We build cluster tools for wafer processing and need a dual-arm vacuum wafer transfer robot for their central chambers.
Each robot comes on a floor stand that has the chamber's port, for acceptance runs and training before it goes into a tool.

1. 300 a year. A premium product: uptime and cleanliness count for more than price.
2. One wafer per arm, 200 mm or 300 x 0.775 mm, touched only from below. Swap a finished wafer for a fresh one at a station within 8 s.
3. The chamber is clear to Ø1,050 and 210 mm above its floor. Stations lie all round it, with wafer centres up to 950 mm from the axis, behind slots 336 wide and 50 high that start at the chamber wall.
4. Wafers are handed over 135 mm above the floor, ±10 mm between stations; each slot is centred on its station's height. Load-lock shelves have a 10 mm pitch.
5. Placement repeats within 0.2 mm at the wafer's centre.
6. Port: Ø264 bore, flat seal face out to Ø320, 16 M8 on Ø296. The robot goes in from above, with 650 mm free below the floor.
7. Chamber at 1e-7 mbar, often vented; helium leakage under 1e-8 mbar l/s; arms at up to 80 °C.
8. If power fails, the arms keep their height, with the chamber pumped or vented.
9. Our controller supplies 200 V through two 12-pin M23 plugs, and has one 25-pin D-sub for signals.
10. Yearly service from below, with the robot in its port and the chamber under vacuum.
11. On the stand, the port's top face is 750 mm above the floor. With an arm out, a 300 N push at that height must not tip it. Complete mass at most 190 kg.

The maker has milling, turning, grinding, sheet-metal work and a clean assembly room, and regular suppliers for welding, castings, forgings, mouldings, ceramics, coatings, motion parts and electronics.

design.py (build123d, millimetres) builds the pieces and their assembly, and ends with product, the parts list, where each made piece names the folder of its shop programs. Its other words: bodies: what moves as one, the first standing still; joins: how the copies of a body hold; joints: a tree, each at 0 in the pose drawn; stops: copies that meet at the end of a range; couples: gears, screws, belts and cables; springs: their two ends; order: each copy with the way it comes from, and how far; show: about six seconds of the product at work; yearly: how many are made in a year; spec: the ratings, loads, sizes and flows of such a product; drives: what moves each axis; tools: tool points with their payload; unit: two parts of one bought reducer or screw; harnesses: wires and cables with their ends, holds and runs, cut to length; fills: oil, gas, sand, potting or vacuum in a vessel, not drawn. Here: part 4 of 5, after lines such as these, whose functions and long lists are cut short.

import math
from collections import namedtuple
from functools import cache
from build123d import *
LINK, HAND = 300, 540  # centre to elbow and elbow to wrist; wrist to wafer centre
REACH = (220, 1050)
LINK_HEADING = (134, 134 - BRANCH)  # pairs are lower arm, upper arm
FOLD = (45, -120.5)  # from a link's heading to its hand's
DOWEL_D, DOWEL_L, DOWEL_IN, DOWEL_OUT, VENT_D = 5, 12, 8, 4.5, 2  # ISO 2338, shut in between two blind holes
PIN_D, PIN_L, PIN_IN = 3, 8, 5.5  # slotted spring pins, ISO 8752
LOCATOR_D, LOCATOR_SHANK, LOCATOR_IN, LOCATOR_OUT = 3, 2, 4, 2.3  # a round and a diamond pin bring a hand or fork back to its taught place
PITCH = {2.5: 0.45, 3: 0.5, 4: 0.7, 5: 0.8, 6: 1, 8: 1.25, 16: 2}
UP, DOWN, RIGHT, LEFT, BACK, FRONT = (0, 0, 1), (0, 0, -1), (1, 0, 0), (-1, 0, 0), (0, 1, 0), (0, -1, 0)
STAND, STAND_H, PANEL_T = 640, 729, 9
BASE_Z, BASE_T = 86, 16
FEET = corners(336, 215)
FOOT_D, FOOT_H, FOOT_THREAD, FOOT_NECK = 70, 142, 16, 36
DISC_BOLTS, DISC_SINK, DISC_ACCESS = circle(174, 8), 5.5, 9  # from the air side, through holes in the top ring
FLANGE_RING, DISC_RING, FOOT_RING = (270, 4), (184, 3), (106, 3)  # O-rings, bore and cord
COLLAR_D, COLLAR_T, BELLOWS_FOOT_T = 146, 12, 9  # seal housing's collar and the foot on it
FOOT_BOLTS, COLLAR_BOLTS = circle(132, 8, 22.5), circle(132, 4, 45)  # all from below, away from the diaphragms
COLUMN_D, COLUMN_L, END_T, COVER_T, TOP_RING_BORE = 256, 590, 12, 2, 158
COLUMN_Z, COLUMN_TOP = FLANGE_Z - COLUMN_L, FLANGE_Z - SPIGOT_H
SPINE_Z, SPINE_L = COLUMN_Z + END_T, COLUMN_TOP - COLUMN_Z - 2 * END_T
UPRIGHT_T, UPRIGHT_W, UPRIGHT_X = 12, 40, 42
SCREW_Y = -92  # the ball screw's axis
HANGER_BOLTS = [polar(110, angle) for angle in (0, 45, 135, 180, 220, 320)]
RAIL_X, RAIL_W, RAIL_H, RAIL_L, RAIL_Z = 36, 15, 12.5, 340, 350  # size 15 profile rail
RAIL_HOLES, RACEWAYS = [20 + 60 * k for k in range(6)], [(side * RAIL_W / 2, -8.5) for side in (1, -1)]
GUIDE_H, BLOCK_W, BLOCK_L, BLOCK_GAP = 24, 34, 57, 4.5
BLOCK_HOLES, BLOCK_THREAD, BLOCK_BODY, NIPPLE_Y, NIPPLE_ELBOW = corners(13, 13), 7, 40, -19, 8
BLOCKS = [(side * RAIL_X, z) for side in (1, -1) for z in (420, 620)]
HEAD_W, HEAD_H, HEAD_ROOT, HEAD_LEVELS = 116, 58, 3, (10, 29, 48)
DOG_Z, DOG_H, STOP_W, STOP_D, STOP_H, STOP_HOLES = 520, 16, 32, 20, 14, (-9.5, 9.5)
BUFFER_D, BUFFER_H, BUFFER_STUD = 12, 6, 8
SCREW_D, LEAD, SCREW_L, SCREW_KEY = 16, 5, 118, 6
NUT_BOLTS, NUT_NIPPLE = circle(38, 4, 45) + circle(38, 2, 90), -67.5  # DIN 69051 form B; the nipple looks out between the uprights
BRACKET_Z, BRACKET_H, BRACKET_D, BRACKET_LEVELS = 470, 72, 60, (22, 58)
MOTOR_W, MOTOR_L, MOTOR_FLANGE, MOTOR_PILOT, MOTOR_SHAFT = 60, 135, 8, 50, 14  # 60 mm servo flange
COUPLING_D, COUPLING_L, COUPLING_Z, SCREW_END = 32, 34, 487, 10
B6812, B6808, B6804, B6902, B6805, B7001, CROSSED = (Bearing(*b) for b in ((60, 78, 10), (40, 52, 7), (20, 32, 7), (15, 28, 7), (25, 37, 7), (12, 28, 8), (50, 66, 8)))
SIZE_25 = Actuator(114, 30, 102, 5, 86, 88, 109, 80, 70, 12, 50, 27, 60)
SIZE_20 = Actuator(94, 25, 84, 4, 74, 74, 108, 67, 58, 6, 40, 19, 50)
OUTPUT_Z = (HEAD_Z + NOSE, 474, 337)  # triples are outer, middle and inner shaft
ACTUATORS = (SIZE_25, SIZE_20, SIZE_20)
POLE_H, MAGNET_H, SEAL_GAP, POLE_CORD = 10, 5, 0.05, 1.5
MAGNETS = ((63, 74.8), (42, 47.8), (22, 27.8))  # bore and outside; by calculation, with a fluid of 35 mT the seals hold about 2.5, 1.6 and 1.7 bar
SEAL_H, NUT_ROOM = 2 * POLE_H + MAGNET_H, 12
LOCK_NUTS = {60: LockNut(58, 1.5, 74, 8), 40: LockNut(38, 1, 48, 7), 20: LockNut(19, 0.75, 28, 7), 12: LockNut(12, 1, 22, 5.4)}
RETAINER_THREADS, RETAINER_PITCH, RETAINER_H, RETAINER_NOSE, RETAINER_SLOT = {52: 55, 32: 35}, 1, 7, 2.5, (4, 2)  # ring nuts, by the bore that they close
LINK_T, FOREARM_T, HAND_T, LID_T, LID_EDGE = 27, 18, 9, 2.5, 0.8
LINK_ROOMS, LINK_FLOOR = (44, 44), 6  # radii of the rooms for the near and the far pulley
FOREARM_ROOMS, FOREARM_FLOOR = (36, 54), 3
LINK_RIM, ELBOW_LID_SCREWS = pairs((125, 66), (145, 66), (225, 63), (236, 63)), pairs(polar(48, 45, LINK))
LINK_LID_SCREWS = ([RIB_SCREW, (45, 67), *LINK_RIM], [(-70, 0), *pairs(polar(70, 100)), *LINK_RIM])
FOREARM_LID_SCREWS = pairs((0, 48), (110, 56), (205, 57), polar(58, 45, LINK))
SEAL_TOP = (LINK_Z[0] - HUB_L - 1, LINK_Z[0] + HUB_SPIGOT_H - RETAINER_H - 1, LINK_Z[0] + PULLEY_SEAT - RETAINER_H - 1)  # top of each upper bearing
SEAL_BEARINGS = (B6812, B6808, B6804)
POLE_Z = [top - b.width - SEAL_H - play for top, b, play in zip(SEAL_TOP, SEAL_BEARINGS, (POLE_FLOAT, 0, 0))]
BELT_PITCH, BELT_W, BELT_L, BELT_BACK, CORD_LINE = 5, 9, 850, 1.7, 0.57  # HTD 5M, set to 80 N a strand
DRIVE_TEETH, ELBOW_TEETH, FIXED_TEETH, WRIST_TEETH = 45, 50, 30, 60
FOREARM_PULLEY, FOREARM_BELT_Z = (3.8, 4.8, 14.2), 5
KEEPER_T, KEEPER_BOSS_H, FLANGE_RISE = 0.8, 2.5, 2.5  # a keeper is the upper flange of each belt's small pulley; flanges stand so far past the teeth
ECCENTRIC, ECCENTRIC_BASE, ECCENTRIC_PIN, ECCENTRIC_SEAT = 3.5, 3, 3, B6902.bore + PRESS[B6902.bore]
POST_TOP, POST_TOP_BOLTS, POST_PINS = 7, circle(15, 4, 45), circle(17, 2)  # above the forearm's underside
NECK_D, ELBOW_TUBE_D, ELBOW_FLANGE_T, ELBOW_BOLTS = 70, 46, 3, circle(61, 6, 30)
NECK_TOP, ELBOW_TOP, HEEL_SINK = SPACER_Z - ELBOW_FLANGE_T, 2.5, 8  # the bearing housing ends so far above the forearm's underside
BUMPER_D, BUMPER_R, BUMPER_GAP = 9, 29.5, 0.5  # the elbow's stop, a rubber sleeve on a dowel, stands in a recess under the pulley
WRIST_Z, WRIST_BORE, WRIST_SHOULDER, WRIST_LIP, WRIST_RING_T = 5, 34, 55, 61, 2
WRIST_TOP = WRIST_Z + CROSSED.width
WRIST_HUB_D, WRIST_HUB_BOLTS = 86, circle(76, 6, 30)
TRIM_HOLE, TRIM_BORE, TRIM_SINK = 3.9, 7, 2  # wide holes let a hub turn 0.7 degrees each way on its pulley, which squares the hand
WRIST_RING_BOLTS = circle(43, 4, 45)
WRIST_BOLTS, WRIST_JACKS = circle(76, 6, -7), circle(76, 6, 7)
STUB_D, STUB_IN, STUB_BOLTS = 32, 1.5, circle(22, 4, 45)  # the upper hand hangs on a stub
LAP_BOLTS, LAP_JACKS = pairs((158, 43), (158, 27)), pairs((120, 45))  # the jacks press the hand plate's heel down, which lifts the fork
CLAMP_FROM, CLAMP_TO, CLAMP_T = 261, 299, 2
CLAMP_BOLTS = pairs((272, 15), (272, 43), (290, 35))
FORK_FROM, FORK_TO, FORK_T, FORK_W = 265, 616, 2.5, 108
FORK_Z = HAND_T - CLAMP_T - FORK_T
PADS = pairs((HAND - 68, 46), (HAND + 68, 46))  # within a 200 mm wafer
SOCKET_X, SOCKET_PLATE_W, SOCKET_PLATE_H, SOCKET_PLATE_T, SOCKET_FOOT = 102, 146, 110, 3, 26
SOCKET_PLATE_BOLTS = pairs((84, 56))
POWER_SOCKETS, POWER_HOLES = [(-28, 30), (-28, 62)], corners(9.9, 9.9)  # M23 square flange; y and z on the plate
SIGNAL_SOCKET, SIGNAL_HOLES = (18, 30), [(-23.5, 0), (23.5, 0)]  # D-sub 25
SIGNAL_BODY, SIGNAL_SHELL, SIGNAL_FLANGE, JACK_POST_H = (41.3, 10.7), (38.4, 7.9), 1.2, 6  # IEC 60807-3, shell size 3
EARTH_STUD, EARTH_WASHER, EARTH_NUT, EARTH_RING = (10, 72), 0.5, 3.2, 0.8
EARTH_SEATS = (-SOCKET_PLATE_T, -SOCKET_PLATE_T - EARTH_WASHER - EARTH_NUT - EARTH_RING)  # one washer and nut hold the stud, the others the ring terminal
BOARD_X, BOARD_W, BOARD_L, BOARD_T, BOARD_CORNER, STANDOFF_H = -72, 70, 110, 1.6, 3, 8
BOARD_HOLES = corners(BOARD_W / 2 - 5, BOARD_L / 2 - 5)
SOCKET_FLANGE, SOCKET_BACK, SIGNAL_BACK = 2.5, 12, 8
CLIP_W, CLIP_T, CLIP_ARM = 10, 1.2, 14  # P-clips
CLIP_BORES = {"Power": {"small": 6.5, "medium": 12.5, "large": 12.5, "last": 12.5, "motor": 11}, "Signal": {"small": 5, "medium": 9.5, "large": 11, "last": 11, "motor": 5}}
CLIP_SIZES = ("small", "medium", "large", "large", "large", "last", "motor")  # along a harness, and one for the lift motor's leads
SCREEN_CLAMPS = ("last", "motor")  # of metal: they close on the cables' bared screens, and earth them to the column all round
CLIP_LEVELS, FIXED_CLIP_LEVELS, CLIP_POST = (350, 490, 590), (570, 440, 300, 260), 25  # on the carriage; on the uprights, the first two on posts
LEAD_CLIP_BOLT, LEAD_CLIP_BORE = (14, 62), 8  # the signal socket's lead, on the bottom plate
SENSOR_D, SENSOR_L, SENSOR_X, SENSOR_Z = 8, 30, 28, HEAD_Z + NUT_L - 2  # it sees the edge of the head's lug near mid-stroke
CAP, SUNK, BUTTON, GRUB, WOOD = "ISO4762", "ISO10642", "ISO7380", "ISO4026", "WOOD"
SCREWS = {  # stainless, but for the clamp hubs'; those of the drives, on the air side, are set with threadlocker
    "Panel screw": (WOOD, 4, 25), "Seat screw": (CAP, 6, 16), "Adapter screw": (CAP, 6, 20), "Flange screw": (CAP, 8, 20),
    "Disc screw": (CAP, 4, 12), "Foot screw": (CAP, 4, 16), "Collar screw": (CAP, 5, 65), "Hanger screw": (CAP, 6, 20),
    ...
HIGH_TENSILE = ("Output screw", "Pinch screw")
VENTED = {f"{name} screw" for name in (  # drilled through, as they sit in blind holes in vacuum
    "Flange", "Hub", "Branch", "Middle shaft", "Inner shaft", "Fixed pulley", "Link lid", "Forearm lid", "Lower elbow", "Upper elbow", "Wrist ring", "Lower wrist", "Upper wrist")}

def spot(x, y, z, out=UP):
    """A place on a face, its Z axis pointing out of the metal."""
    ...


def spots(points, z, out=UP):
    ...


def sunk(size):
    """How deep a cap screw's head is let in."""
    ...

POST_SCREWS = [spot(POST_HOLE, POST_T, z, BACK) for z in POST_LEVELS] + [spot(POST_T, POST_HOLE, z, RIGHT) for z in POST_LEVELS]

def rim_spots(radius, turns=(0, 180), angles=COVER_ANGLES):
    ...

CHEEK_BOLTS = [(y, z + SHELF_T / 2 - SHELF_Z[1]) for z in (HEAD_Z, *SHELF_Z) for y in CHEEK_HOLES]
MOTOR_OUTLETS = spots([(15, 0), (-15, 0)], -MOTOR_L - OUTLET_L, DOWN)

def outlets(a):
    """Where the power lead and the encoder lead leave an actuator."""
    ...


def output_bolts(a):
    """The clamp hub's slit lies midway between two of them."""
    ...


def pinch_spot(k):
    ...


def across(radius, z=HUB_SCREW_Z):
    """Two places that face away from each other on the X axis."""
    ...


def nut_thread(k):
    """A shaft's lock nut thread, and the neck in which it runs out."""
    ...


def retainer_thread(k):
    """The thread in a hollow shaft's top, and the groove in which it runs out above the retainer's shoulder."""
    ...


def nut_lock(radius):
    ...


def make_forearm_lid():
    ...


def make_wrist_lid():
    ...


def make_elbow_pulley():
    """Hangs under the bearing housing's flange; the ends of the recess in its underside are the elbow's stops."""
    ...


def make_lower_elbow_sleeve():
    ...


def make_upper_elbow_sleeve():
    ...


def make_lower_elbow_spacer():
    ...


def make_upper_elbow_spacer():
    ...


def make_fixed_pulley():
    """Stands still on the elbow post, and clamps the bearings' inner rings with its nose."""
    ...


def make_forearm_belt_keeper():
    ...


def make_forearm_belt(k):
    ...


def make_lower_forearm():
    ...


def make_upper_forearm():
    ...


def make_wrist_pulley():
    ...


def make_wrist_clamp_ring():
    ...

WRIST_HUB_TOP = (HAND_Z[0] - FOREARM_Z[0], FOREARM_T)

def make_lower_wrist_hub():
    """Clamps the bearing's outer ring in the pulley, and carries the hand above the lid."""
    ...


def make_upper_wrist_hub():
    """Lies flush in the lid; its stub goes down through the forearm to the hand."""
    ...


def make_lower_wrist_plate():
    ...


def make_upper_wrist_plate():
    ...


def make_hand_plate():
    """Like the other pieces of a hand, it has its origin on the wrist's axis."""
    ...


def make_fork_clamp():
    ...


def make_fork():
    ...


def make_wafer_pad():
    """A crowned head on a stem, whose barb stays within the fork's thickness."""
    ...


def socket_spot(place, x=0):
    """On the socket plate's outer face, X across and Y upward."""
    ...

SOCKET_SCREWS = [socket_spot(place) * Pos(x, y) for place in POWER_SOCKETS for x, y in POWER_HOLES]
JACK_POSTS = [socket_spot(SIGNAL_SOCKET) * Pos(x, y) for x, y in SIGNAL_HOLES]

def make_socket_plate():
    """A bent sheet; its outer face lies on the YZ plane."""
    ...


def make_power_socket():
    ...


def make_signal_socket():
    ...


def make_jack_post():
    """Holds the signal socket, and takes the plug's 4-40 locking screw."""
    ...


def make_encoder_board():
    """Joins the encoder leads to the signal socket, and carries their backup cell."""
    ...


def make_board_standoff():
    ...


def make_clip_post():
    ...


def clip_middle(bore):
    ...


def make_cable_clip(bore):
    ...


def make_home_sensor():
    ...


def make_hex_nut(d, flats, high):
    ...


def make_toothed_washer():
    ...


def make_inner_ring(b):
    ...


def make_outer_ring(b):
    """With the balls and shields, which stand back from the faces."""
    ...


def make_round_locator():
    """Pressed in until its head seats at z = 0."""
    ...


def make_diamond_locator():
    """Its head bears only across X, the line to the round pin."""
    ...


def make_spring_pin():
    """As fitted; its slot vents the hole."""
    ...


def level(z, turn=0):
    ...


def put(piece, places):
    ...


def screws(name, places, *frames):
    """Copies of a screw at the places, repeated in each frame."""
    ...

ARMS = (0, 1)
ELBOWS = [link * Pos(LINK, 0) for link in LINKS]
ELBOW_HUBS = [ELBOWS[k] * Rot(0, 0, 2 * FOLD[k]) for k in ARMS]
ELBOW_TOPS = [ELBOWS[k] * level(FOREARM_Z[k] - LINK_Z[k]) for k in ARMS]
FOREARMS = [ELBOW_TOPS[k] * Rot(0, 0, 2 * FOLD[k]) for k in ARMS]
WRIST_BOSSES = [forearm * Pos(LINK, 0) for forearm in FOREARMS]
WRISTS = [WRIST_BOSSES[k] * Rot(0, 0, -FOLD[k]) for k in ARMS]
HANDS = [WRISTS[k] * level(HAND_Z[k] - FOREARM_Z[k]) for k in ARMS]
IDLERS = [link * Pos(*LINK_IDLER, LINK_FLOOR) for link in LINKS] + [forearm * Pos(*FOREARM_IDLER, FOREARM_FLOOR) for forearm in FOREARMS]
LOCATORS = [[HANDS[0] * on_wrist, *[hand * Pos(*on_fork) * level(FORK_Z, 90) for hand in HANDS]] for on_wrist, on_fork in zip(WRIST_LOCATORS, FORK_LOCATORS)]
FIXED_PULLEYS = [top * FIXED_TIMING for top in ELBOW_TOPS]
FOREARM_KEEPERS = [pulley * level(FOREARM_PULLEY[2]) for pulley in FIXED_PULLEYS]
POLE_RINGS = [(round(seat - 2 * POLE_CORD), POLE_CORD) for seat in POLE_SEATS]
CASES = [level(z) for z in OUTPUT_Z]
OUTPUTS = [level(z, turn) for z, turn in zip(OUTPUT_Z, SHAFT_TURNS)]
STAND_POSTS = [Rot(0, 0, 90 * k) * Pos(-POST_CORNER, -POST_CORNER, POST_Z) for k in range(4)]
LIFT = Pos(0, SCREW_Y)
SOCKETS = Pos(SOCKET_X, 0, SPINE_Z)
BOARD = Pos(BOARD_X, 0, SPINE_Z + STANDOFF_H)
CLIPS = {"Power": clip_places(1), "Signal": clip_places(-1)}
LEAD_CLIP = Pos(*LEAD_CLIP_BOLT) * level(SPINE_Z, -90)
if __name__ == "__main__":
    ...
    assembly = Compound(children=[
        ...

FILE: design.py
        ELBOWS[0] * make_lower_elbow_sleeve(),  # Lower elbow sleeve-1
        ELBOWS[1] * make_upper_elbow_sleeve(),  # Upper elbow sleeve-1
        *put(make_elbow_pulley(), ELBOW_HUBS),  # Elbow pulley
        ELBOW_HUBS[0] * make_lower_elbow_spacer(),  # Lower elbow spacer-1
        ELBOW_HUBS[1] * make_upper_elbow_spacer(),  # Upper elbow spacer-1
        *put(make_spring_pin(), [pulley * place for pulley in FIXED_PULLEYS for place in spots(POST_PINS, POST_TOP - PIN_L / 2)]),  # Post pin
        *put(make_fixed_pulley(), FIXED_PULLEYS),  # Fixed pulley
        *put(make_forearm_belt_keeper(), FOREARM_KEEPERS),  # Forearm belt keeper
        *screws("Fixed pulley screw", spots(POST_TOP_BOLTS, KEEPER_T), *FOREARM_KEEPERS),  # Fixed pulley screw

        FOREARMS[0] * make_lower_forearm(),  # Lower forearm-1
        *screws("Lower elbow screw", spots(ELBOW_BOLTS, FOREARM_FLOOR), FOREARMS[0]),  # Lower elbow screw
        FOREARMS[1] * make_upper_forearm(),  # Upper forearm-1
        *screws("Upper elbow screw", spots(ELBOW_BOLTS, FOREARM_FLOOR - HEEL_SINK), FOREARMS[1]),  # Upper elbow screw
        FOREARMS[0] * level(FOREARM_BELT_Z) * make_forearm_belt(0),  # Lower forearm belt-1
        FOREARMS[1] * level(FOREARM_BELT_Z) * make_forearm_belt(1),  # Upper forearm belt-1
        *put(make_forearm_lid(), [forearm * level(FOREARM_T - LID_T) for forearm in FOREARMS]),  # Forearm lid
        *put(make_wrist_lid(), [forearm * level(FOREARM_T - LID_T) for forearm in FOREARMS]),  # Wrist lid
        *screws("Forearm lid screw", spots(FOREARM_LID_SCREWS, FOREARM_T), *FOREARMS),  # Forearm lid screw
        *put(make_inner_ring(CROSSED), [wrist * level(WRIST_Z) for wrist in WRISTS]),  # Wrist bearing inner
        *put(make_outer_ring(CROSSED), [wrist * level(WRIST_Z) for wrist in WRISTS]),  # Wrist bearing outer
        *put(make_wrist_clamp_ring(), [boss * level(WRIST_TOP) for boss in WRIST_BOSSES]),  # Wrist clamp ring
        *screws("Wrist ring screw", spots(WRIST_RING_BOLTS, WRIST_TOP + WRIST_RING_T), *WRIST_BOSSES),  # Wrist ring screw
        *put(make_wrist_pulley(), WRISTS),  # Wrist pulley
        WRISTS[0] * make_lower_wrist_hub(),  # Lower wrist hub-1
        WRISTS[1] * make_upper_wrist_hub(),  # Upper wrist hub-1
        *screws("Wrist hub screw", [WRISTS[k] * place for k in ARMS for place in spots(WRIST_HUB_BOLTS, WRIST_HUB_TOP[k] - TRIM_SINK)]),  # Wrist hub screw

        *put(make_round_locator(), LOCATORS[0]),  # Round locating pin
        *put(make_diamond_locator(), LOCATORS[1]),  # Diamond locating pin
        HANDS[0] * make_lower_wrist_plate(),  # Lower wrist plate-1
        *screws("Lower wrist screw", spots(WRIST_BOLTS, HAND_T - sunk(4)), HANDS[0]),  # Lower wrist screw
        *screws("Wrist levelling screw", spots(WRIST_JACKS, SCREWS["Wrist levelling screw"][2]), HANDS[0]),  # Wrist levelling screw
        HANDS[1] * make_upper_wrist_plate(),  # Upper wrist plate-1
        *screws("Upper wrist screw", spots(STUB_BOLTS, 0, DOWN), HANDS[1]),  # Upper wrist screw
        *put(make_hand_plate(), HANDS),  # Hand plate
        *screws("Lap screw", spots(LAP_BOLTS, HAND_T), *HANDS),  # Lap screw
        *screws("Lap levelling screw", spots(LAP_JACKS, HAND_T), *HANDS),  # Lap levelling screw
        *put(make_fork(), [hand * level(FORK_Z) for hand in HANDS]),  # Fork
        *put(make_wafer_pad(), [hand * place for hand in HANDS for place in spots(PADS, FORK_Z + FORK_T)]),  # Wafer pad
        *put(make_fork_clamp(), [hand * level(HAND_T - CLAMP_T) for hand in HANDS]),  # Fork clamp
        *screws("Fork screw", spots(CLAMP_BOLTS, HAND_T), *HANDS),  # Fork screw

        SOCKETS * make_socket_plate(),  # Socket plate-1
        *screws("Socket plate screw", spots(SOCKET_PLATE_BOLTS, SPINE_Z + SOCKET_PLATE_T)),  # Socket plate screw
        *put(make_power_socket(), [SOCKETS * socket_spot(place) for place in POWER_SOCKETS]),  # Power socket
        SOCKETS * socket_spot(SIGNAL_SOCKET) * make_signal_socket(),  # Signal socket-1
        *screws("Socket screw", [place * level(SOCKET_FLANGE) for place in SOCKET_SCREWS], SOCKETS),  # Socket screw
        *put(make_jack_post(), [SOCKETS * place * level(SIGNAL_FLANGE) for place in JACK_POSTS]),  # Jack post
        *screws("Earth stud", [socket_spot(EARTH_STUD)], SOCKETS),  # Earth stud
        *put(make_toothed_washer(), [SOCKETS * spot(x, *EARTH_STUD, LEFT) for x in EARTH_SEATS]),  # Toothed washer
        *put(make_hex_nut(4, 7, EARTH_NUT), [SOCKETS * spot(x - EARTH_WASHER, *EARTH_STUD, LEFT) for x in EARTH_SEATS]),  # Earth nut
        *put(make_board_standoff(), [BOARD * place for place in spots(BOARD_HOLES, -STANDOFF_H)]),  # Board standoff
        BOARD * make_encoder_board(),  # Encoder board-1
        *screws("Board screw", spots(BOARD_HOLES, BOARD_T), BOARD),  # Board screw
        *put(make_clip_post(), CLIPS["Power"][3:5] + CLIPS["Signal"][3:5]),  # Clip post
        CLIPS["Power"][0] * make_cable_clip(CLIP_BORES["Power"]["small"]),  # Power clip small-1
        CLIPS["Power"][1] * make_cable_clip(CLIP_BORES["Power"]["medium"]),  # Power clip medium-1
        *put(make_cable_clip(CLIP_BORES["Power"]["large"]), CLIPS["Power"][2:5]),  # Power clip large
        CLIPS["Power"][5] * make_cable_clip(CLIP_BORES["Power"]["last"]),  # Power clip last-1
        CLIPS["Power"][6] * make_cable_clip(CLIP_BORES["Power"]["motor"]),  # Power clip motor-1
        CLIPS["Signal"][0] * make_cable_clip(CLIP_BORES["Signal"]["small"]),  # Signal clip small-1
        CLIPS["Signal"][1] * make_cable_clip(CLIP_BORES["Signal"]["medium"]),  # Signal clip medium-1
        *put(make_cable_clip(CLIP_BORES["Signal"]["large"]), CLIPS["Signal"][2:5]),  # Signal clip large
        CLIPS["Signal"][5] * make_cable_clip(CLIP_BORES["Signal"]["last"]),  # Signal clip last-1
        CLIPS["Signal"][6] * make_cable_clip(CLIP_BORES["Signal"]["motor"]),  # Signal clip motor-1
        LEAD_CLIP * make_cable_clip(LEAD_CLIP_BORE),  # Lead clip-1

        *screws("Clip screw", [level(CLIP_T)], *CLIPS["Power"], *CLIPS["Signal"], LEAD_CLIP),  # Clip screw
        spot(-SENSOR_X, SCREW_Y, SENSOR_Z, LEFT) * make_home_sensor(),  # Home sensor-1
        spot(-UPRIGHT_X - UPRIGHT_T / 2, SCREW_Y, SENSOR_Z, LEFT) * make_hex_nut(SENSOR_D, 13, 4),  # Sensor nut-1
    ])


# ---------------------------------------------------------------- pieces
ALUMINIUM, SHEET, STEEL, STAINLESS, MAGNETIC = "aluminium 6061-T6", "aluminium 5052-H32", "mild steel S235", "stainless steel 304", "stainless steel 17-4PH"
SIDES, SHAFT_NAMES = ("Lower", "Upper"), ("Outer", "Middle", "Inner")


def made(material, finish, *names):
    return {name: {"folder": name.lower().replace(" ", "_"), "material": material, "finish": finish} for name in names}


def bought(what, material, finish, grams, *threads):
    return {"bought": what, "material": material, "finish": finish, "grams": grams, **({"threads": list(threads)} if threads else {})}


def thread(d, start, end, male=False, pitch=None):
    return {"male": male, "d": d, "pitch": pitch or PITCH[d], "from": list(start), "to": list(end)}


def bearing(name, what, grams):
    return {f"{name} {ring}": bought(what, "stainless steel 440C", "steel", round(grams * share)) for ring, share in (("inner", 0.35), ("outer", 0.65))}


def thread_in_nut(b):
    nut = LOCK_NUTS[b.bore]
    return thread(nut.d, (0, 0, 0), (0, 0, -nut.high), pitch=nut.pitch)


def actuator(name, a, what, case, output):
    holes = [thread(4, (x, y, 0), (x, y, -8)) for x, y in output_bolts(a)]
    return {f"{name} case": bought(what, "steel", "black paint", case), f"{name} output": bought(what, "steel", "steel", output, *holes)}


def o_ring(ring):
    return {"bought": f"ORING {ring[0]}x{ring[1]}", "material": "rubber FKM"}


GUIDE, BALL_SCREW = f"linear guide size {RAIL_W}, rail {RAIL_L} with two blocks, wipers and grease nipples", f"ground ball screw {SCREW_D} x {LEAD} with flanged nut, wipers and grease nipple"
LIFT_MOTOR = "AC servo motor 200 V 400 W, 1.27 N m, with 24 V brake, thermal protector and absolute encoder"
PIECES = {
    **made(STEEL, "black paint", "Base plate", "Stand post", "Top plate"),
    **made("plywood", "#ecece6 paint", "Long panel", "Short panel", "Rear panel"),
    **made("pine", "pine", "Panel batten", "Rear batten"),
    **made("felt", "#a4a5a6 felt", "Deck felt"),
    **made(ALUMINIUM, "white paint", "Adapter plate"),
    **made(ALUMINIUM, "aluminium", "Seat ring", "Top ring", "Spine", "Upright", "Bottom plate", "Carriage plate", "Carriage head", "Carriage cheek", "Actuator shelf", "Lift bracket",
           "Lower link", "Upper link", "Lower forearm", "Upper forearm", "Lower elbow spacer", "Upper elbow spacer", "Lower wrist plate", "Upper wrist plate", "Hand plate",
           "Lower drive pulley", "Upper drive pulley", "Elbow pulley", "Fixed pulley", "Wrist pulley", "Lower belt keeper", "Upper belt keeper", "Forearm belt keeper"),
    **made(SHEET, "aluminium", "Column cover", "Socket cover", "Socket plate", "Lower link lid", "Upper link lid", "Elbow lid", "Forearm lid", "Wrist lid"),
    **made(STAINLESS, "stainless steel", "Mounting flange", "Seal housing", "Stop block", "Stop dog", "Bearing cup", "Bearing cap", "Outer clamp hub", "Middle clamp hub", "Inner clamp hub",
           "Outer lock nut", "Middle lock nut", "Inner lock nut", "Middle retainer", "Inner retainer", "Tensioner eccentric", "Wrist clamp ring", "Lower wrist hub", "Upper wrist hub", "Fork clamp"),
    **made("stainless steel 430", "stainless steel", "Idler roller", *[f"{side} elbow {name}" for name in ("post", "sleeve", "housing") for side in SIDES]),
    **made("stainless steel 316L", "stainless steel", "Bellows disc", "Bellows foot", "Middle pole sleeve", "Inner pole sleeve"),
    **made("stainless steel 17-4PH", "stainless steel", "Bellows"),
    **made(MAGNETIC, "polished stainless steel", "Outer shaft"),
    **made(MAGNETIC, "stainless steel", "Middle shaft", "Inner shaft", "Outer pole ring", "Middle pole ring", "Inner pole ring"),
    **made("ceramic Al2O3", "#fff7ae ceramic", "Fork"),
    **made("rubber FFKM", "#4a4024 rubber", "Wafer pad"),
    **made("FR4", "green", "Encoder board"),
    **{name: {"bought": f"{standard} {'' if standard == WOOD else 'M'}{d}x{length}" + " vented" * (name in VENTED), "finish": "stainless steel", "material": STAINLESS} for name, (standard, d, length) in SCREWS.items()},
    "Levelling foot": bought(f"levelling foot M{FOOT_THREAD}, pad {FOOT_D}", "steel", "zinc steel", 380, thread(FOOT_THREAD, (0, 0, FOOT_H), (0, 0, FOOT_NECK), male=True)),
    "Foot nut": {"bought": f"ISO4032 M{FOOT_THREAD}"},
    "Toothed washer": {"bought": "toothed lock washer DIN 6798 A 4.3", "material": "spring steel", "finish": "zinc steel"},
    "Earth nut": {"bought": "ISO4032 M4"},
    **{name: {"bought": f"ISO2338 {DOWEL_D}x{DOWEL_L}", "material": STAINLESS} for name in ("Cage dowel", "Carrier dowel", "Branch dowel", "Stop dowel")},
    **{name: bought(f"slotted spring pin ISO 8752 {PIN_D} x {PIN_L}", "stainless spring steel 301", "stainless steel", 0.3) for name in ("Pulley pin", "Post pin", "Cover pin")},
    **{f"{head} locating pin": bought(f"locating pin, {head.lower()} head {LOCATOR_D}, press-fit shank {LOCATOR_SHANK}", "stainless steel 440C", "stainless steel", 0.2) for head in ("Round", "Diamond")},
    "Elbow bumper": bought(f"fluoroelastomer sleeve {BUMPER_D} x {DOWEL_D} x {DOWEL_L - LINK_FLOOR}, 90 Shore A, vacuum baked", "rubber FKM", "black rubber", 0.5),
    "Flange seal": o_ring(FLANGE_RING), "Disc seal": o_ring(DISC_RING), "Foot seal": o_ring(FOOT_RING),
    **{f"{name} pole seal": o_ring(ring) for name, ring in zip(SHAFT_NAMES, POLE_RINGS)},
    **{f"{name} magnet": bought(f"SmCo ring magnet {outside} x {bore} x {MAGNET_H}, axial, ground to order", "magnet SmCo", "dark grey", grams) for name, (bore, outside), grams in zip(SHAFT_NAMES, MAGNETS, (53, 17, 9))},
    "Thrust lock nut": bought("self-locking bearing lock nut M12x1", STAINLESS, "steel", 10, thread_in_nut(B7001)),
    **bearing("Outer shaft bearing", "thin ball bearing 6812 C3, 60 x 78 x 10, PFPE grease", 104),
    **bearing("Middle shaft bearing", "thin ball bearing 6808, 40 x 52 x 7, PFPE grease", 33),
    **bearing("Inner shaft bearing", "BEARING 6804 with PFPE grease", 18),
    **bearing("Idler bearing", "BEARING 6902 C4 with PFPE grease", 16),
    **bearing("Elbow bearing", "BEARING 6805 C3 with PFPE grease", 22),
    **bearing("Thrust bearing", "angular contact ball bearing 7001, 12 x 28 x 8", 22),
    **bearing("Wrist bearing", "crossed roller bearing 50 x 66 x 8, PFPE grease", 80),
    **{f"{side} {name} belt": bought(f"timing belt {BELT_L}-5M-{BELT_W}, fluoroelastomer with steel cords, vacuum baked", "rubber FKM", "black rubber", 45) for side in SIDES for name in ("link", "forearm")},
    "Guide rail": bought(GUIDE, "steel", "steel", 410),
    "Guide block": bought(GUIDE, "steel", "steel", 150, *[thread(4, (x, -GUIDE_H, z), (x, BLOCK_THREAD - GUIDE_H, z)) for x, z in BLOCK_HOLES]),
    "Ball screw": bought(BALL_SCREW, "steel", "steel", 210, thread(B7001.bore, (0, 0, -2 * B7001.width), (0, 0, -2 * B7001.width - 8), male=True, pitch=1)),
    "Ball nut": bought(BALL_SCREW, "steel", "steel", 190),
    "Buffer": bought(f"urethane buffer {BUFFER_D} x {BUFFER_H} with M4 stud", "rubber PU", "#c98a2b rubber", 3, thread(4, (0, 0, 0), (0, 0, -BUFFER_STUD), male=True)),
    "Lift coupling": bought(f"clamp disc coupling {COUPLING_D}, bores {SCREW_END} and {MOTOR_SHAFT}", "aluminium", "aluminium", 65),
    "Lift motor case": bought(LIFT_MOTOR, "steel", "black paint", 1615),
    "Lift motor shaft": bought(LIFT_MOTOR, "steel", "steel", 85),
    **actuator("Turn actuator", SIZE_25, "hollow servo actuator size 25, 200 V 400 W, strain wave reducer 51:1, absolute encoder", 2350, 600),
    **actuator("Reach actuator", SIZE_20, "hollow servo actuator size 20, 200 V 200 W, strain wave reducer 51:1, absolute encoder", 1600, 400),
    "Power socket": bought("M23 flange socket, 12 pins, 300 V 8 A", "brass", "nickel", 60),
    "Signal socket": bought("D-sub 25 panel socket", "steel", "nickel", 14),
    "Jack post": bought("D-sub jack post, 4-40 UNC inside, M2.5 stud", "brass", "nickel", 1, thread(2.5, (0, 0, 0), (0, 0, -5), male=True)),
    **{f"{name} clip {size}": bought(f"screen clamp, P-clip for {bore} mm", "brass", "nickel", round(2 + bore / 3.5)) if size in SCREEN_CLAMPS else bought(f"P-clip for {bore} mm", "PA6", "white plastic", 1)
       for name, bores in CLIP_BORES.items() for size, bore in bores.items()},
    "Lead clip": bought(f"P-clip for {LEAD_CLIP_BORE} mm", "PA6", "white plastic", 1),
    "Clip post": bought(f"hexagon standoff M4 x {CLIP_POST}, male and female", "brass", "nickel", 9, thread(4, (0, 0, -CLIP_POST), (0, 0, -CLIP_POST - 8), male=True), thread(4, (0, 0, 0), (0, 0, -9))),
    "Home sensor": bought("inductive proximity sensor M8, 24 V 10 mA, for all metals", STAINLESS, "steel", 10, thread(SENSOR_D, (0, 0, SENSOR_L), (0, 0, 0), male=True, pitch=1)),
    "Sensor nut": {"bought": "ISO4035 M8x1"},
    "Board standoff": bought(f"hexagon standoff M3 x {STANDOFF_H}, male and female", "brass", "nickel", 2, thread(3, (0, 0, 0), (0, 0, -6), male=True), thread(3, (0, 0, STANDOFF_H), (0, 0, STANDOFF_H - 6))),
}
PIECES["Base plate"]["threads"] = [thread(FOOT_THREAD, (x, y, 0), (x, y, BASE_T)) for x, y in FEET]
PIECES["Nut lock screw"]["bought"] += " brass-tipped"
for name in HIGH_TENSILE:
    PIECES[name] = {"bought": PIECES[name]["bought"] + " class 12.9", "finish": "blackened steel", "material": "alloy steel 42CrMo4"}
for shaft, journal, t in zip(SHAFT_NAMES, SEAL_BEARINGS, map(nut_thread, range(3))):
    PIECES[f"{shaft} shaft"]["threads"] = [thread(t.d, (0, 0, t.start), (0, 0, t.end), male=True, pitch=t.pitch)]
    PIECES[f"{shaft} lock nut"]["threads"] = [thread_in_nut(journal)]
for shaft, within, t in zip(SHAFT_NAMES, SHAFT_NAMES[1:], map(retainer_thread, range(2))):
    PIECES[f"{shaft} shaft"]["threads"].append(thread(t.d, (0, 0, t.start), (0, 0, t.end), pitch=t.pitch))
    PIECES[f"{within} retainer"]["threads"] = [thread(t.d, (0, 0, RETAINER_NOSE), (0, 0, RETAINER_H), male=True, pitch=t.pitch)]


# ---------------------------------------------------------------- bodies
def copies(name, count, batch=0, skip=0):
    """Names of one batch of a piece's copies."""
    return [f"{name}-{skip + batch * count + n + 1}" for n in range(count)]


def rings(name, n):
    return [f"{name} inner-{n}", f"{name} outer-{n}"]


def clip_names(name):
    return [f"{name} clip small-1", f"{name} clip medium-1", *copies(f"{name} clip large", 3), f"{name} clip last-1", f"{name} clip motor-1"]


def seal_stack(k):
    """What stands still in the bore round a shaft."""
    name = SHAFT_NAMES[k]
    return [*copies(f"{name} shaft bearing outer", 2), *copies(f"{name} pole ring", 2), *copies(f"{name} pole sleeve", 2 if k else 0), *copies(f"{name} pole seal", 2), f"{name} magnet-1",
            *copies(f"{name} retainer", 1 if k else 0)]


PANELS = ("Long panel-1", "Long panel-2", "Short panel-1")  # those that are glued to their battens
OUTPUT_NAMES = ("Turn actuator output-1", "Reach actuator output-1", "Reach actuator output-2")
CASE_NAMES = ("Turn actuator case-1", "Reach actuator case-1", "Reach actuator case-2")
CASE_SCREWS = (copies("Turn actuator screw", 8), copies("Reach actuator screw", 8), copies("Reach actuator screw", 8, 1))
CARRIERS = ("Carriage head-1", "Actuator shelf-1", "Actuator shelf-2")
CARRIER_SCREWS = (copies("Ear screw", 6), copies("Ear screw", 2, 3), copies("Ear screw", 2, 4))
OUTPUT_SCREWS = [copies("Output screw", a.output_screws, skip=sum(b.output_screws for b in ACTUATORS[:k])) for k, a in enumerate(ACTUATORS)]
PULLEY_SCREWS = (copies("Middle shaft screw", 6), copies("Inner shaft screw", 4))
LID_SCREWS = [copies("Link lid screw", len(ELBOW_LID_SCREWS + LINK_LID_SCREWS[k]), skip=k * len(ELBOW_LID_SCREWS + LINK_LID_SCREWS[0])) for k in ARMS]
WRIST_SCREWS = (copies("Lower wrist screw", 6) + copies("Wrist levelling screw", 6), copies("Upper wrist screw", 4))


def shaft_train(k):
    name = SHAFT_NAMES[k]
    return [f"{name} shaft-1", *copies(f"{name} shaft bearing inner", 2), f"{name} lock nut-1", f"Nut lock screw-{k + 1}",
            f"{name} clamp hub-1", f"Pinch screw-{k + 1}", *copies("Set screw", 2, k), OUTPUT_NAMES[k], *OUTPUT_SCREWS[k]]


def tensioner(n):
    return [f"Tensioner eccentric-{n}", f"Idler bearing inner-{n}", f"Eccentric screw-{n}"]


def locators(n):
    """The first pair is the lower wrist's, the others are the forks'."""
    return [f"Round locating pin-{n}", f"Diamond locating pin-{n}"]


def link_copies(k):
    side, n = SIDES[k], k + 1
    return [f"{side} link-1", f"{side} link lid-1", f"Elbow lid-{n}", *LID_SCREWS[k], f"{side} link belt-1", *tensioner(n), f"{side} elbow post-1", *copies("Post screw", 6, k),
            f"Stop dowel-{n}", f"Elbow bumper-{n}", *copies("Elbow bearing inner", 2, k), f"{side} elbow sleeve-1", *copies("Post pin", 2, k), f"Fixed pulley-{n}", f"Forearm belt keeper-{n}", *copies("Fixed pulley screw", 4, k)]


def arm_bodies(k):
    side, n = SIDES[k], k + 1
    return {
        f"reach shaft {n}": [*shaft_train(n), *copies("Pulley pin", 2, k), f"{side} drive pulley-1", f"{side} belt keeper-1", *PULLEY_SCREWS[k], *(seal_stack(2) if k == 0 else [])],
        f"forearm {n}": [f"{side} forearm-1", f"{side} elbow spacer-1", f"{side} elbow housing-1", f"Elbow pulley-{n}", *copies("Elbow bearing outer", 2, k), *copies(f"{side} elbow screw", 6),
                         f"{side} forearm belt-1", *tensioner(n + 2), f"Forearm lid-{n}", f"Wrist lid-{n}", *copies("Forearm lid screw", len(FOREARM_LID_SCREWS), k),
                         f"Wrist bearing inner-{n}", f"Wrist clamp ring-{n}", *copies("Wrist ring screw", 4, k)],
        f"hand {n}": [f"{side} wrist plate-1", f"{side} wrist hub-1", f"Wrist pulley-{n}", f"Wrist bearing outer-{n}", *copies("Wrist hub screw", 6, k), *WRIST_SCREWS[k], f"Hand plate-{n}",
                      *copies("Lap screw", 4, k), *copies("Lap levelling screw", 2, k), f"Fork-{n}", *copies("Wafer pad", 4, k), f"Fork clamp-{n}", *copies("Fork screw", 6, k),
                      *locators(n + 1), *(locators(1) if k == 0 else [])],
        f"link idler {n}": [f"Idler roller-{n}", f"Idler bearing outer-{n}"],
        f"forearm idler {n}": [f"Idler roller-{n + 2}", f"Idler bearing outer-{n + 2}"],
    }


BODIES = {
    "frame": ["Base plate-1"],
    "carriage": ["Carriage plate-1", *copies("Guide block", 4), *copies("Block screw", 16), "Stop dog-1", *copies("Dog screw", 2), *CARRIERS, *copies("Ear screw", 10), "Ball nut-1", *copies("Nut screw", len(NUT_BOLTS)),
                 *copies("Carrier dowel", 3), *copies("Carriage cheek", 2), *copies("Cheek screw", 2 * len(CHEEK_BOLTS)), *CASE_NAMES, *sum(CASE_SCREWS, []),
                 "Seal housing-1", *copies("Collar screw", 4), *seal_stack(0), "Bellows foot-1", "Foot seal-1", *copies("Foot screw", 8),
                 *[name for k, side in enumerate(CLIPS) for name in clip_names(side)[:3] + copies("Clip screw", len(CLIP_SIZES), k)[:3]]],
    "lift screw": ["Ball screw-1", *copies("Thrust bearing inner", 2), "Thrust lock nut-1", "Lift coupling-1", "Lift motor shaft-1"],
    "links": [*shaft_train(0), *seal_stack(1), *copies("Hub screw", 8), *copies("Branch dowel", 2), *copies("Branch screw", 6), *link_copies(0), *link_copies(1)],
    **arm_bodies(0), **arm_bodies(1),
}


# ---------------------------------------------------------------- joints and drives
def hinge(name, on, moves, place, **more):
    return {"name": name, "type": "hinge", "on": on, "moves": moves, "at": list(place.position), "axis": UP, **more}


def fold_for(k, reach):
    return math.copysign(math.degrees(math.acos((reach - HAND) / (2 * LINK))), FOLD[k]) - FOLD[k]


def arm_joints(k):
    """Both reach shafts are measured against the links."""
    n, roller = k + 1, level(ECCENTRIC_BASE + B6902.width / 2)
    return [hinge(f"reach {n}", "links", f"forearm {n}", ELBOW_TOPS[k], range=sorted(round(2 * fold_for(k, reach), 2) for reach in REACH)),
            hinge(f"wrist {n}", f"forearm {n}", f"hand {n}", WRISTS[k] * level(WRIST_Z + CROSSED.width / 2)),
            hinge(f"reach shaft {n}", "links", f"reach shaft {n}", level(POLE_Z[n] + SEAL_H / 2)),  # the second has its bearings inside the first
            hinge(f"link idler {n}", "links", f"link idler {n}", IDLERS[k] * roller),
            hinge(f"forearm idler {n}", f"forearm {n}", f"forearm idler {n}", IDLERS[k + 2] * roller)]


def arm_couples(k):
    """The forearm swings round the fixed pulley, so the wrist turns back by half."""
    n, drive, link_belt, forearm_belt = k + 1, f"reach {k + 1}", f"{SIDES[k]} link belt-1", f"{SIDES[k]} forearm belt-1"
    return [{"follows": f"reach shaft {n}", "drive": drive, "ratio": ELBOW_TEETH / DRIVE_TEETH, "between": [f"{SIDES[k]} drive pulley-1", f"Elbow pulley-{n}"], "belt": link_belt},
            {"follows": f"wrist {n}", "drive": drive, "ratio": -FIXED_TEETH / WRIST_TEETH, "between": [f"Wrist pulley-{n}", f"Fixed pulley-{n}"], "belt": forearm_belt},
            # No belt is crossed: the idlers turn the other way as they run on the belts' backs
            {"follows": f"link idler {n}", "drive": drive, "between": [f"Idler roller-{n}", f"Elbow pulley-{n}"], "belt": link_belt, "crossed": True},
            {"follows": f"forearm idler {n}", "drive": f"wrist {n}", "between": [f"Idler roller-{n + 2}", f"Wrist pulley-{n}"], "belt": forearm_belt, "crossed": True}]


def pose(k, heading, reach):
    """Joint values that put an arm's wafer at that heading and reach; between two such poses of one heading it runs straight."""
    fold = fold_for(k, reach)
    return {"turn": round(heading - LINK_HEADING[k] - FOLD[k] - fold, 2), f"reach {k + 1}": round(2 * fold, 2)}


# ---------------------------------------------------------------- order of assembly
def fit(names, way=None, travel=60):
    return {"put": [names] if isinstance(names, str) else list(names), **({"from": list(way), "travel": travel} if way else {})}


def laid(name, how):
    return {"put": [name], "in_place": how}  # an endless belt is looped over its pulleys and an O-ring stretched into its groove


def group(name, *steps):
    return {"group": name, "steps": list(steps)}


def way_out(place, length=1):
    return [round(v * length, 4) for v in Plane(place).z_dir]


def singly(name, paths):
    """Screws that each come by a way of their own."""
    return [{"put": [f"{name}-{n + 1}"], "path": path} for n, path in enumerate(paths)]


def pole_groups(k):
    name = SHAFT_NAMES[k]
    return [group(f"{name} pole {n}", fit(f"{name} pole ring-{n}"), *([fit(f"{name} pole sleeve-{n}", way, 20)] if k else []), laid(f"{name} pole seal-{n}", "opened")) for n, way in ((1, UP), (2, DOWN))]


def cartridge(k, *more):
    """Bearings and seal go onto a shaft from its tail, out of a non-magnetic fitting sleeve that centres them."""
    name, far = SHAFT_NAMES[k], SEAL_TOP[k] - OUTPUT_Z[k] + 10
    stack = (rings(f"{name} shaft bearing", 1), f"@{name} pole 1", f"{name} magnet-1", f"@{name} pole 2", rings(f"{name} shaft bearing", 2), f"{name} lock nut-1")
    return group(f"{name} cartridge", fit(f"{name} shaft-1"), *pole_groups(k), *[fit(names, DOWN, far) for names in stack], fit(f"Nut lock screw-{k + 1}", way_out(nut_lock(1))), *more)


def drive_steps(k):
    name = SHAFT_NAMES[k]
    return [group(f"{name} drive", fit([CASE_NAMES[k], OUTPUT_NAMES[k]]), fit(f"{name} clamp hub-1", UP), fit(OUTPUT_SCREWS[k], UP), fit(CARRIERS[k], UP, 80), fit(CASE_SCREWS[k], DOWN, 120),
                  fit(f"Carrier dowel-{k + 1}", BACK)),
            fit(f"@{name} drive", FRONT, 100), fit(CARRIER_SCREWS[k], FRONT, 150)]


def tensioner_steps(n):
    return [group(f"tensioner {n}", fit(f"Idler roller-{n}"), fit(rings("Idler bearing", n), DOWN, 20), fit(f"Tensioner eccentric-{n}", DOWN, 20)),
            fit(f"@tensioner {n}", UP, 30), fit(f"Eccentric screw-{n}", DOWN, 25)]


def link_steps(k, fastening):
    side, n = SIDES[k], k + 1
    return [group(f"link {n}", fit(f"{side} link-1"), fit(f"{side} elbow post-1", UP), fit(copies("Post screw", 6, k), DOWN), fit(copies("Post pin", 2, k), UP),
                  fit(f"Stop dowel-{n}", UP), fit(f"Elbow bumper-{n}", UP),
                  group(f"elbow {n}", fit(f"{side} elbow housing-1"), fit(rings("Elbow bearing", 2 * k + 1), DOWN), fit(f"{side} elbow sleeve-1", UP, 80), fit(rings("Elbow bearing", 2 * k + 2), UP),
                        fit(f"Elbow pulley-{n}", DOWN)),
                  fit(f"@elbow {n}", UP, 90), *tensioner_steps(n)),
            fit(f"@link {n}", UP), *fastening, fit(copies("Pulley pin", 2, k), UP), fit(f"{side} drive pulley-1", UP), laid(f"{side} link belt-1", "wound"),
            fit(f"{side} belt keeper-1", UP), fit(PULLEY_SCREWS[k], UP), fit(f"Elbow lid-{n}", UP, 80), fit(f"{side} link lid-1", UP, 80), fit(LID_SCREWS[k], UP)]


def arm_steps(k):
    side, n = SIDES[k], k + 1
    return [fit(f"{side} elbow spacer-1", UP, 80),
            group(f"hand {n}", fit(f"Hand plate-{n}"), fit(f"{side} wrist plate-1", UP), fit(copies("Lap screw", 4, k) + copies("Lap levelling screw", 2, k), UP),
                  fit(locators(n + 1), UP), fit(f"Fork-{n}", UP), fit(f"Fork clamp-{n}", UP), fit(copies("Fork screw", 6, k), UP), fit(copies("Wafer pad", 4, k), UP)),
            group(f"forearm {n}", fit(f"{side} forearm-1"), *tensioner_steps(n + 2), fit(f"Wrist pulley-{n}", UP), fit(rings("Wrist bearing", n), UP), fit(f"Wrist clamp ring-{n}", UP),
                  fit(copies("Wrist ring screw", 4, k), UP), fit(f"{side} wrist hub-1", UP), fit(copies("Wrist hub screw", 6, k), UP), *([fit(locators(1), UP)] if k == 0 else [])),
            fit(f"@forearm {n}", UP), fit(copies(f"{side} elbow screw", 6), UP, 80), fit(f"Fixed pulley-{n}", UP), laid(f"{side} forearm belt-1", "wound"),
            fit(f"Forearm belt keeper-{n}", UP), fit(copies("Fixed pulley screw", 4, k), UP),
            fit(f"Wrist lid-{n}", UP), fit(f"Forearm lid-{n}", UP), fit(copies("Forearm lid screw", len(FOREARM_LID_SCREWS), k), UP),
            fit(f"@hand {n}", (UP, DOWN)[k], 20), fit(WRIST_SCREWS[k], (UP, DOWN)[k], 25)]


STAND_STEPS = [
    fit("Base plate-1"), fit(copies("Stand post", 4), UP), fit("Top plate-1", UP),
    *[group(name, fit(copy), fit(copies("Panel batten", 2, k), way)) for k, (name, copy, way) in enumerate(zip(("front", "back", "left"), PANELS, (BACK, FRONT, RIGHT)))],
    fit("@left", LEFT), fit(copies("Rear batten", 2), RIGHT),
    *[step for n in range(1, 5) for step in (group(f"foot {n}", fit(f"Levelling foot-{n}"), fit(f"Foot nut-{n}", UP, 90)), fit(f"@foot {n}", DOWN, 70))],
    fit("@front", FRONT), fit("@back", BACK),
    *singly("Panel screw", [[way_out(post * place, 30), [-post.position.X * 0.8, -post.position.Y * 0.8, 0], [0, 0, STAND_H]] for post in STAND_POSTS for place in POST_SCREWS]),
    fit("Seat ring-1", UP), fit(copies("Seat screw", 8), UP), fit("Adapter plate-1", UP), fit(copies("Adapter screw", 12), UP), fit("Deck felt-1", UP),
]
SEAL_UNIT = group(
    "seal unit", fit("Seal housing-1"), *pole_groups(0), fit("@Outer pole 2", UP), fit("Outer magnet-1", UP), fit("@Outer pole 1", UP), fit(rings("Outer shaft bearing", 1), UP),
    fit("Outer shaft-1", UP, 180), fit(rings("Outer shaft bearing", 2), DOWN), fit("Outer lock nut-1", DOWN), fit("Nut lock screw-1", way_out(nut_lock(1))),
    cartridge(1, cartridge(2), fit("@Inner cartridge", UP, 490), fit("Inner retainer-1", UP)), fit("@Middle cartridge", UP, 480), fit("Middle retainer-1", UP),
    group("bellows", fit("Bellows disc-1"), fit("Bellows-1", DOWN), fit("Bellows foot-1", DOWN)), fit("Foot seal-1", UP, 180), fit("@bellows", UP, 180), fit(copies("Foot screw", 8), DOWN))
LIFT_DRIVE = group(
    "lift drive", fit("Lift bracket-1"), fit("Bearing cup-1", UP),
    group("ball screw", fit(["Ball screw-1", "Ball nut-1"]), fit("Bearing cap-1", DOWN), fit(rings("Thrust bearing", 2), DOWN), fit(rings("Thrust bearing", 1), DOWN), fit("Thrust lock nut-1", DOWN)),
    fit("@ball screw", UP), {**fit(copies("Cap screw", 4), UP, 30), "aside": {"Ball nut-1": [0, 0, 6 * LEAD]}},
    fit("Lift coupling-1", DOWN), fit(["Lift motor case-1", "Lift motor shaft-1"], DOWN), fit(copies("Motor screw", 4), DOWN, 160))
COLUMN_FOOT = group(
    "column foot", fit("Bottom plate-1"), fit("Socket plate-1", UP), fit(copies("Socket plate screw", 2), UP, 140), fit([*copies("Power socket", 2), "Signal socket-1", "Earth stud-1"], RIGHT),
    fit(copies("Socket screw", 8) + copies("Jack post", 2), RIGHT), fit("Toothed washer-1", LEFT), fit("Earth nut-1", LEFT), fit(copies("Board standoff", 4), UP), fit("Encoder board-1", UP), fit(copies("Board screw", 4), UP),
    fit("Lead clip-1", UP), fit("Clip screw-15", UP), fit("Cover pin-1", RIGHT), fit("Cover pin-2", LEFT))
UNDER_BLOCKS = [name for name, z in zip(copies("Rail screw", 12), 2 * RAIL_HOLES) if any(abs(RAIL_Z + z - block) < BLOCK_L / 2 + 4 for _, block in BLOCKS)]
COLUMN = group(
    "column", fit("Spine-1"), fit(copies("Cage dowel", 2), DOWN), fit(copies("Cage dowel", 2, 1), UP),
    *[fit([f"Guide rail-{k + 1}", *copies("Guide block", 2, k)], FRONT) for k in (0, 1)], fit([name for name in copies("Rail screw", 12) if name not in UNDER_BLOCKS], FRONT),
    {**fit(UNDER_BLOCKS, FRONT), "aside": {block: [0, 0, 40] if z > DOG_Z else [0, 0, -40] for block, (x, z) in zip(copies("Guide block", 4), BLOCKS)}},
    fit(copies("Stop block", 2), FRONT), fit(copies("Stop screw", 4), FRONT), fit("Buffer-1", UP, 20), fit("Buffer-2", DOWN, 20),
    group("carriage", fit("Carriage plate-1"), fit("Stop dog-1", BACK), fit(copies("Dog screw", 2), FRONT)), fit("@carriage", FRONT), fit(copies("Block screw", 16), FRONT),
    *drive_steps(0), *drive_steps(1), *drive_steps(2), LIFT_DRIVE, fit("@lift drive", DOWN, 80), fit(copies("Nut screw", len(NUT_BOLTS)), DOWN, 25),
    group("right upright", fit("Upright-1"), fit("Power clip motor-1", LEFT), fit("Clip screw-7", LEFT)), fit("@right upright", RIGHT), fit(copies("Bracket screw", 4), RIGHT),
    group("left upright", fit("Upright-2"), fit("Signal clip motor-1", RIGHT), fit("Clip screw-14", RIGHT)), fit("@left upright", LEFT), fit(copies("Bracket screw", 4, 1), LEFT),
    COLUMN_FOOT, fit("@column foot", DOWN, 140), fit(copies("Cage screw", 7), DOWN), fit("Top ring-1", UP), fit(copies("Cage screw", 7, 1), UP),
    fit("Mounting flange-1", UP), *singly("Hanger screw", [[[0, 0, -25], [math.copysign(COLUMN_D, x), 0, 0]] for x, y in HANGER_BOLTS]), fit("Disc seal-1", UP),
    SEAL_UNIT, fit("@seal unit", UP, 450),
    *singly("Pinch screw", [[way_out(OUTPUTS[k] * pinch_spot(k), 100)] for k in range(3)]), *singly("Set screw", [[way_out(output * place, 100)] for output in OUTPUTS for place in across(1)]),
    *singly("Collar screw", [[[0, 0, -HEAD_H - COLLAR_T], [math.copysign(COLUMN_D, x), 0, 0]] for x, y in COLLAR_BOLTS]),
    *[fit(names, way) for k, way in enumerate((RIGHT, LEFT)) for names in (f"Carriage cheek-{k + 1}", copies("Cheek screw", len(CHEEK_BOLTS), k))],
    *singly("Disc screw", [[[0, 0, -38], [math.copysign(COLUMN_D, x), -2 * y * (abs(x) < 1), 0]] for x, y in DISC_BOLTS]), fit("Home sensor-1", LEFT), fit("Sensor nut-1", LEFT),
    *[fit(names, way) for k, (name, way) in enumerate(zip(CLIPS, (RIGHT, LEFT))) for names in (copies("Clip post", 2, k), clip_names(name)[:-1], copies("Clip screw", len(CLIP_SIZES), k)[:-1])],
    *[{"put": [name], "path": [[-10, 0, 0], [0, 0, 50], [80, 0, 0]]} for name in ("Toothed washer-2", "Earth nut-2")],
    *[{"put": [name], "turn": {"at": [side * COLUMN_D / 2, 0, COLUMN_TOP], "axis": [0, -side, 0], "angle": 0.3}, "path": [[0, 0, -30], [side * COLUMN_D, 0, 0]]}
      for name, side in (("Socket cover-1", 1), ("Column cover-1", -1))],
    *singly("Cover screw", [[way_out(place, 40)] for place in rim_spots(1)]), fit("Flange seal-1", DOWN, COLUMN_L + 10))


# ---------------------------------------------------------------- wiring
# Supplies, all from the controller, which stands apart and has their fuses; its stop button and the chamber's interlocks cut the drives:
#   power socket 1: turn actuator 200 V 3 A; lift motor 200 V 2.6 A; lift brake 24 V 0.3 A; its thermal protector, 24 V 10 mA, which opens the drive's enable
#   power socket 2: both reach actuators, 200 V 2.1 A each; earth
#   signal socket: four absolute encoders, 5 V 0.2 A each, and the home sensor, 24 V 10 mA, through the encoder board
# Every screen is clamped to the earthed column short of its plug; the sockets' shells, on the bare plate, carry the screens on to the controller.
def end(on, by, place, **more):
    return {"on": on, "by": by, "at": list(place.position), "out": way_out(place), **more}


def motor_ends(k):
    """The four motors' power leads (0) or encoder leads (1)."""
    return {**{axis: end(CASE_NAMES[n], "lead", CASES[n] * outlets(ACTUATORS[n])[k]) for n, axis in enumerate(AXES[:3])}, "Z": end("Lift motor case-1", "lead", LIFT * level(BRACKET_Z) * MOTOR_OUTLETS[k])}


def clip_holds(name):
    return {f"c{n + 1}": {"by": copy, "at": list((place * clip_middle(CLIP_BORES[name][size])).position), "along": way_out(place * Rot(90, 0, 0))}
            for n, (copy, place, size) in enumerate(zip(clip_names(name), CLIPS[name], CLIP_SIZES))}


def carriage_runs(side):
    """Up the carriage's edge, over in an arch that takes the lift's stroke, and down an upright."""
    return [["R2", 140, "c1", 145, "c2", 105, "c3", 265, [side * 82, -10, 665], "c4", 135, "c5", 145, "c6"], ["R1", 145, "c2"], ["T", 105, "c3"], ["Z", 68, "c7"]]


def motor_cable(axis, socket, first, amps):
    phases = [[f"{axis}_{phase}", str(n + 1), str(first + n), colour, amps] for n, (phase, colour) in enumerate(zip("UVW", ("red", "white", "black")))]
    return {"kind": "4x0.5 screened robot cable", "d": 6.2, "from": axis, "to": socket, "cores": [*phases, ["PE", "4", str(first + 3), "green-yellow"]]}


def data_pair(axis):
    """From the board to the signal socket, with its screen carried through."""
    cores = [[net.format(axis), str(pin), str(pin), colour, 0.05] for pin, (net, colour) in enumerate(ENCODER_CORES[-3:], SIGNAL_PINS.index(f"{axis}_DP") + 1)]
    return {"kind": "2x0.14 screened twisted pair, PTFE", "d": 2.8, "from": "J6", "to": "X3", "cores": cores}


AXES = ("T", "R1", "R2", "Z")
POWER_HARNESS = {
    "name": "Motor power", "after": "Clip screw-1",
    "ends": {**motor_ends(0), **{f"X{n + 1}": end("Socket plate-1", "M23 12", SOCKETS * spot(-SOCKET_BACK, *place, LEFT), drawn=f"Power socket-{n + 1}", fitted_in_place=True, keyed="coded inserts") for n, place in enumerate(POWER_SOCKETS)},
             "pe": end("Earth stud-1", "ring M4", SOCKETS * spot(-SOCKET_PLATE_T - EARTH_WASHER - EARTH_NUT, *EARTH_STUD, DOWN), row=LEFT)},
    "holds": clip_holds("Power"),
    "runs": [*carriage_runs(1), ["c6", 145, "X1"], ["c6", 115, "X2"], ["c7", 120, "X1"], ["X2", 60, "pe"]],
    "wires": [["PE", "X2.12", "pe.1", "0.75 mm2 green-yellow"]],
    "cables": [motor_cable("T", "X1", 1, 3), motor_cable("Z", "X1", 5, 2.6), motor_cable("R1", "X2", 1, 2.1), motor_cable("R2", "X2", 5, 2.1),
               {"kind": "4x0.25 cable", "d": 4.4, "from": "Z", "to": "X1",
                "cores": [["BRAKE+", "5", "9", "yellow", 0.3], ["BRAKE-", "6", "10", "blue", 0.3], ["THERMAL_1", "7", "11", "grey", 0.01], ["THERMAL_2", "8", "12", "pink", 0.01]]}],
}
ENCODER_CORES = (("+5V", "red"), ("GND", "black"), ("VBAT", "orange"), ("GND", "grey"), ("{}_DP", "yellow"), ("{}_DN", "blue"), ("SCREEN", "green"))  # three twisted pairs and the screen's drain wire
SIGNAL_PINS = ("+5V", "GND", *[net for axis in AXES for net in (f"{axis}_DP", f"{axis}_DN", "SCREEN")], "+24V", "0V", "HOME", "VBAT")  # of the signal socket
SINGLE_WIRES = {"+5V": ("red", 0.8), "GND": ("black", 0.8), "+24V": ("brown", 0.05), "0V": ("blue", 0.05), "HOME": ("white", 0.05), "VBAT": ("orange", 0.05)}
SIGNAL_HARNESS = {
    "name": "Encoders", "after": "Clip screw-8",
    "ends": {**motor_ends(1), "home": end("Home sensor-1", "lead", spot(-SENSOR_X - SENSOR_L, SCREW_Y, SENSOR_Z, LEFT)),
             **{f"J{n}": {"board": "Encoder board-1", "ref": f"J{n}", "keyed": "axis marked on a sleeve"} for n in range(1, 6)}},
    "holds": clip_holds("Signal"),
    "runs": [*carriage_runs(-1), ["home", 80, "c4"], ["c6", 135, "J1"], ["c6", 145, "J2"], ["c6", 150, "J3"], ["c7", 100, "J4"], ["c6", 135, "J5"]],
    "cables": [*[{"kind": "6x0.14 screened robot cable", "d": 5, "from": axis, "to": f"J{n + 1}", "cores": [[net.format(axis), str(pin + 1), str(pin + 1), colour, 0.2] for pin, (net, colour) in enumerate(ENCODER_CORES)]} for n, axis in enumerate(AXES)],
               {"kind": "3x0.14 cable", "d": 3.5, "from": "home", "to": "J5", "cores": [["+24V", "1", "1", "brown", 0.01], ["0V", "2", "2", "blue", 0.01], ["HOME", "3", "3", "black", 0.01]]}],
}
SOCKET_HARNESS = {
    "name": "Signal socket", "after": "Clip screw-15",
    "ends": {"J6": {"board": "Encoder board-1", "ref": "J6"}, "X3": end("Socket plate-1", "D-sub 25", SOCKETS * spot(-SIGNAL_BACK, *SIGNAL_SOCKET, LEFT), drawn="Signal socket-1", row=BACK, fitted_in_place=True)},
    "holds": {"c1": {"by": "Lead clip-1", "at": list((LEAD_CLIP * clip_middle(LEAD_CLIP_BORE)).position), "along": RIGHT}},
    "runs": [{"via": ["J6", 95, "c1", 95, "X3"], "cover": "braid"}],
    "wires": [[net, f"J6.{n}", f"X3.{n}", f"AWG24 PTFE {SINGLE_WIRES[net][0]}", SINGLE_WIRES[net][1]] for n, net in enumerate(SIGNAL_PINS, 1) if net in SINGLE_WIRES],
    "cables": [data_pair(axis) for axis in AXES],
}

STATION = LINK_HEADING[0] + FOLD[0]
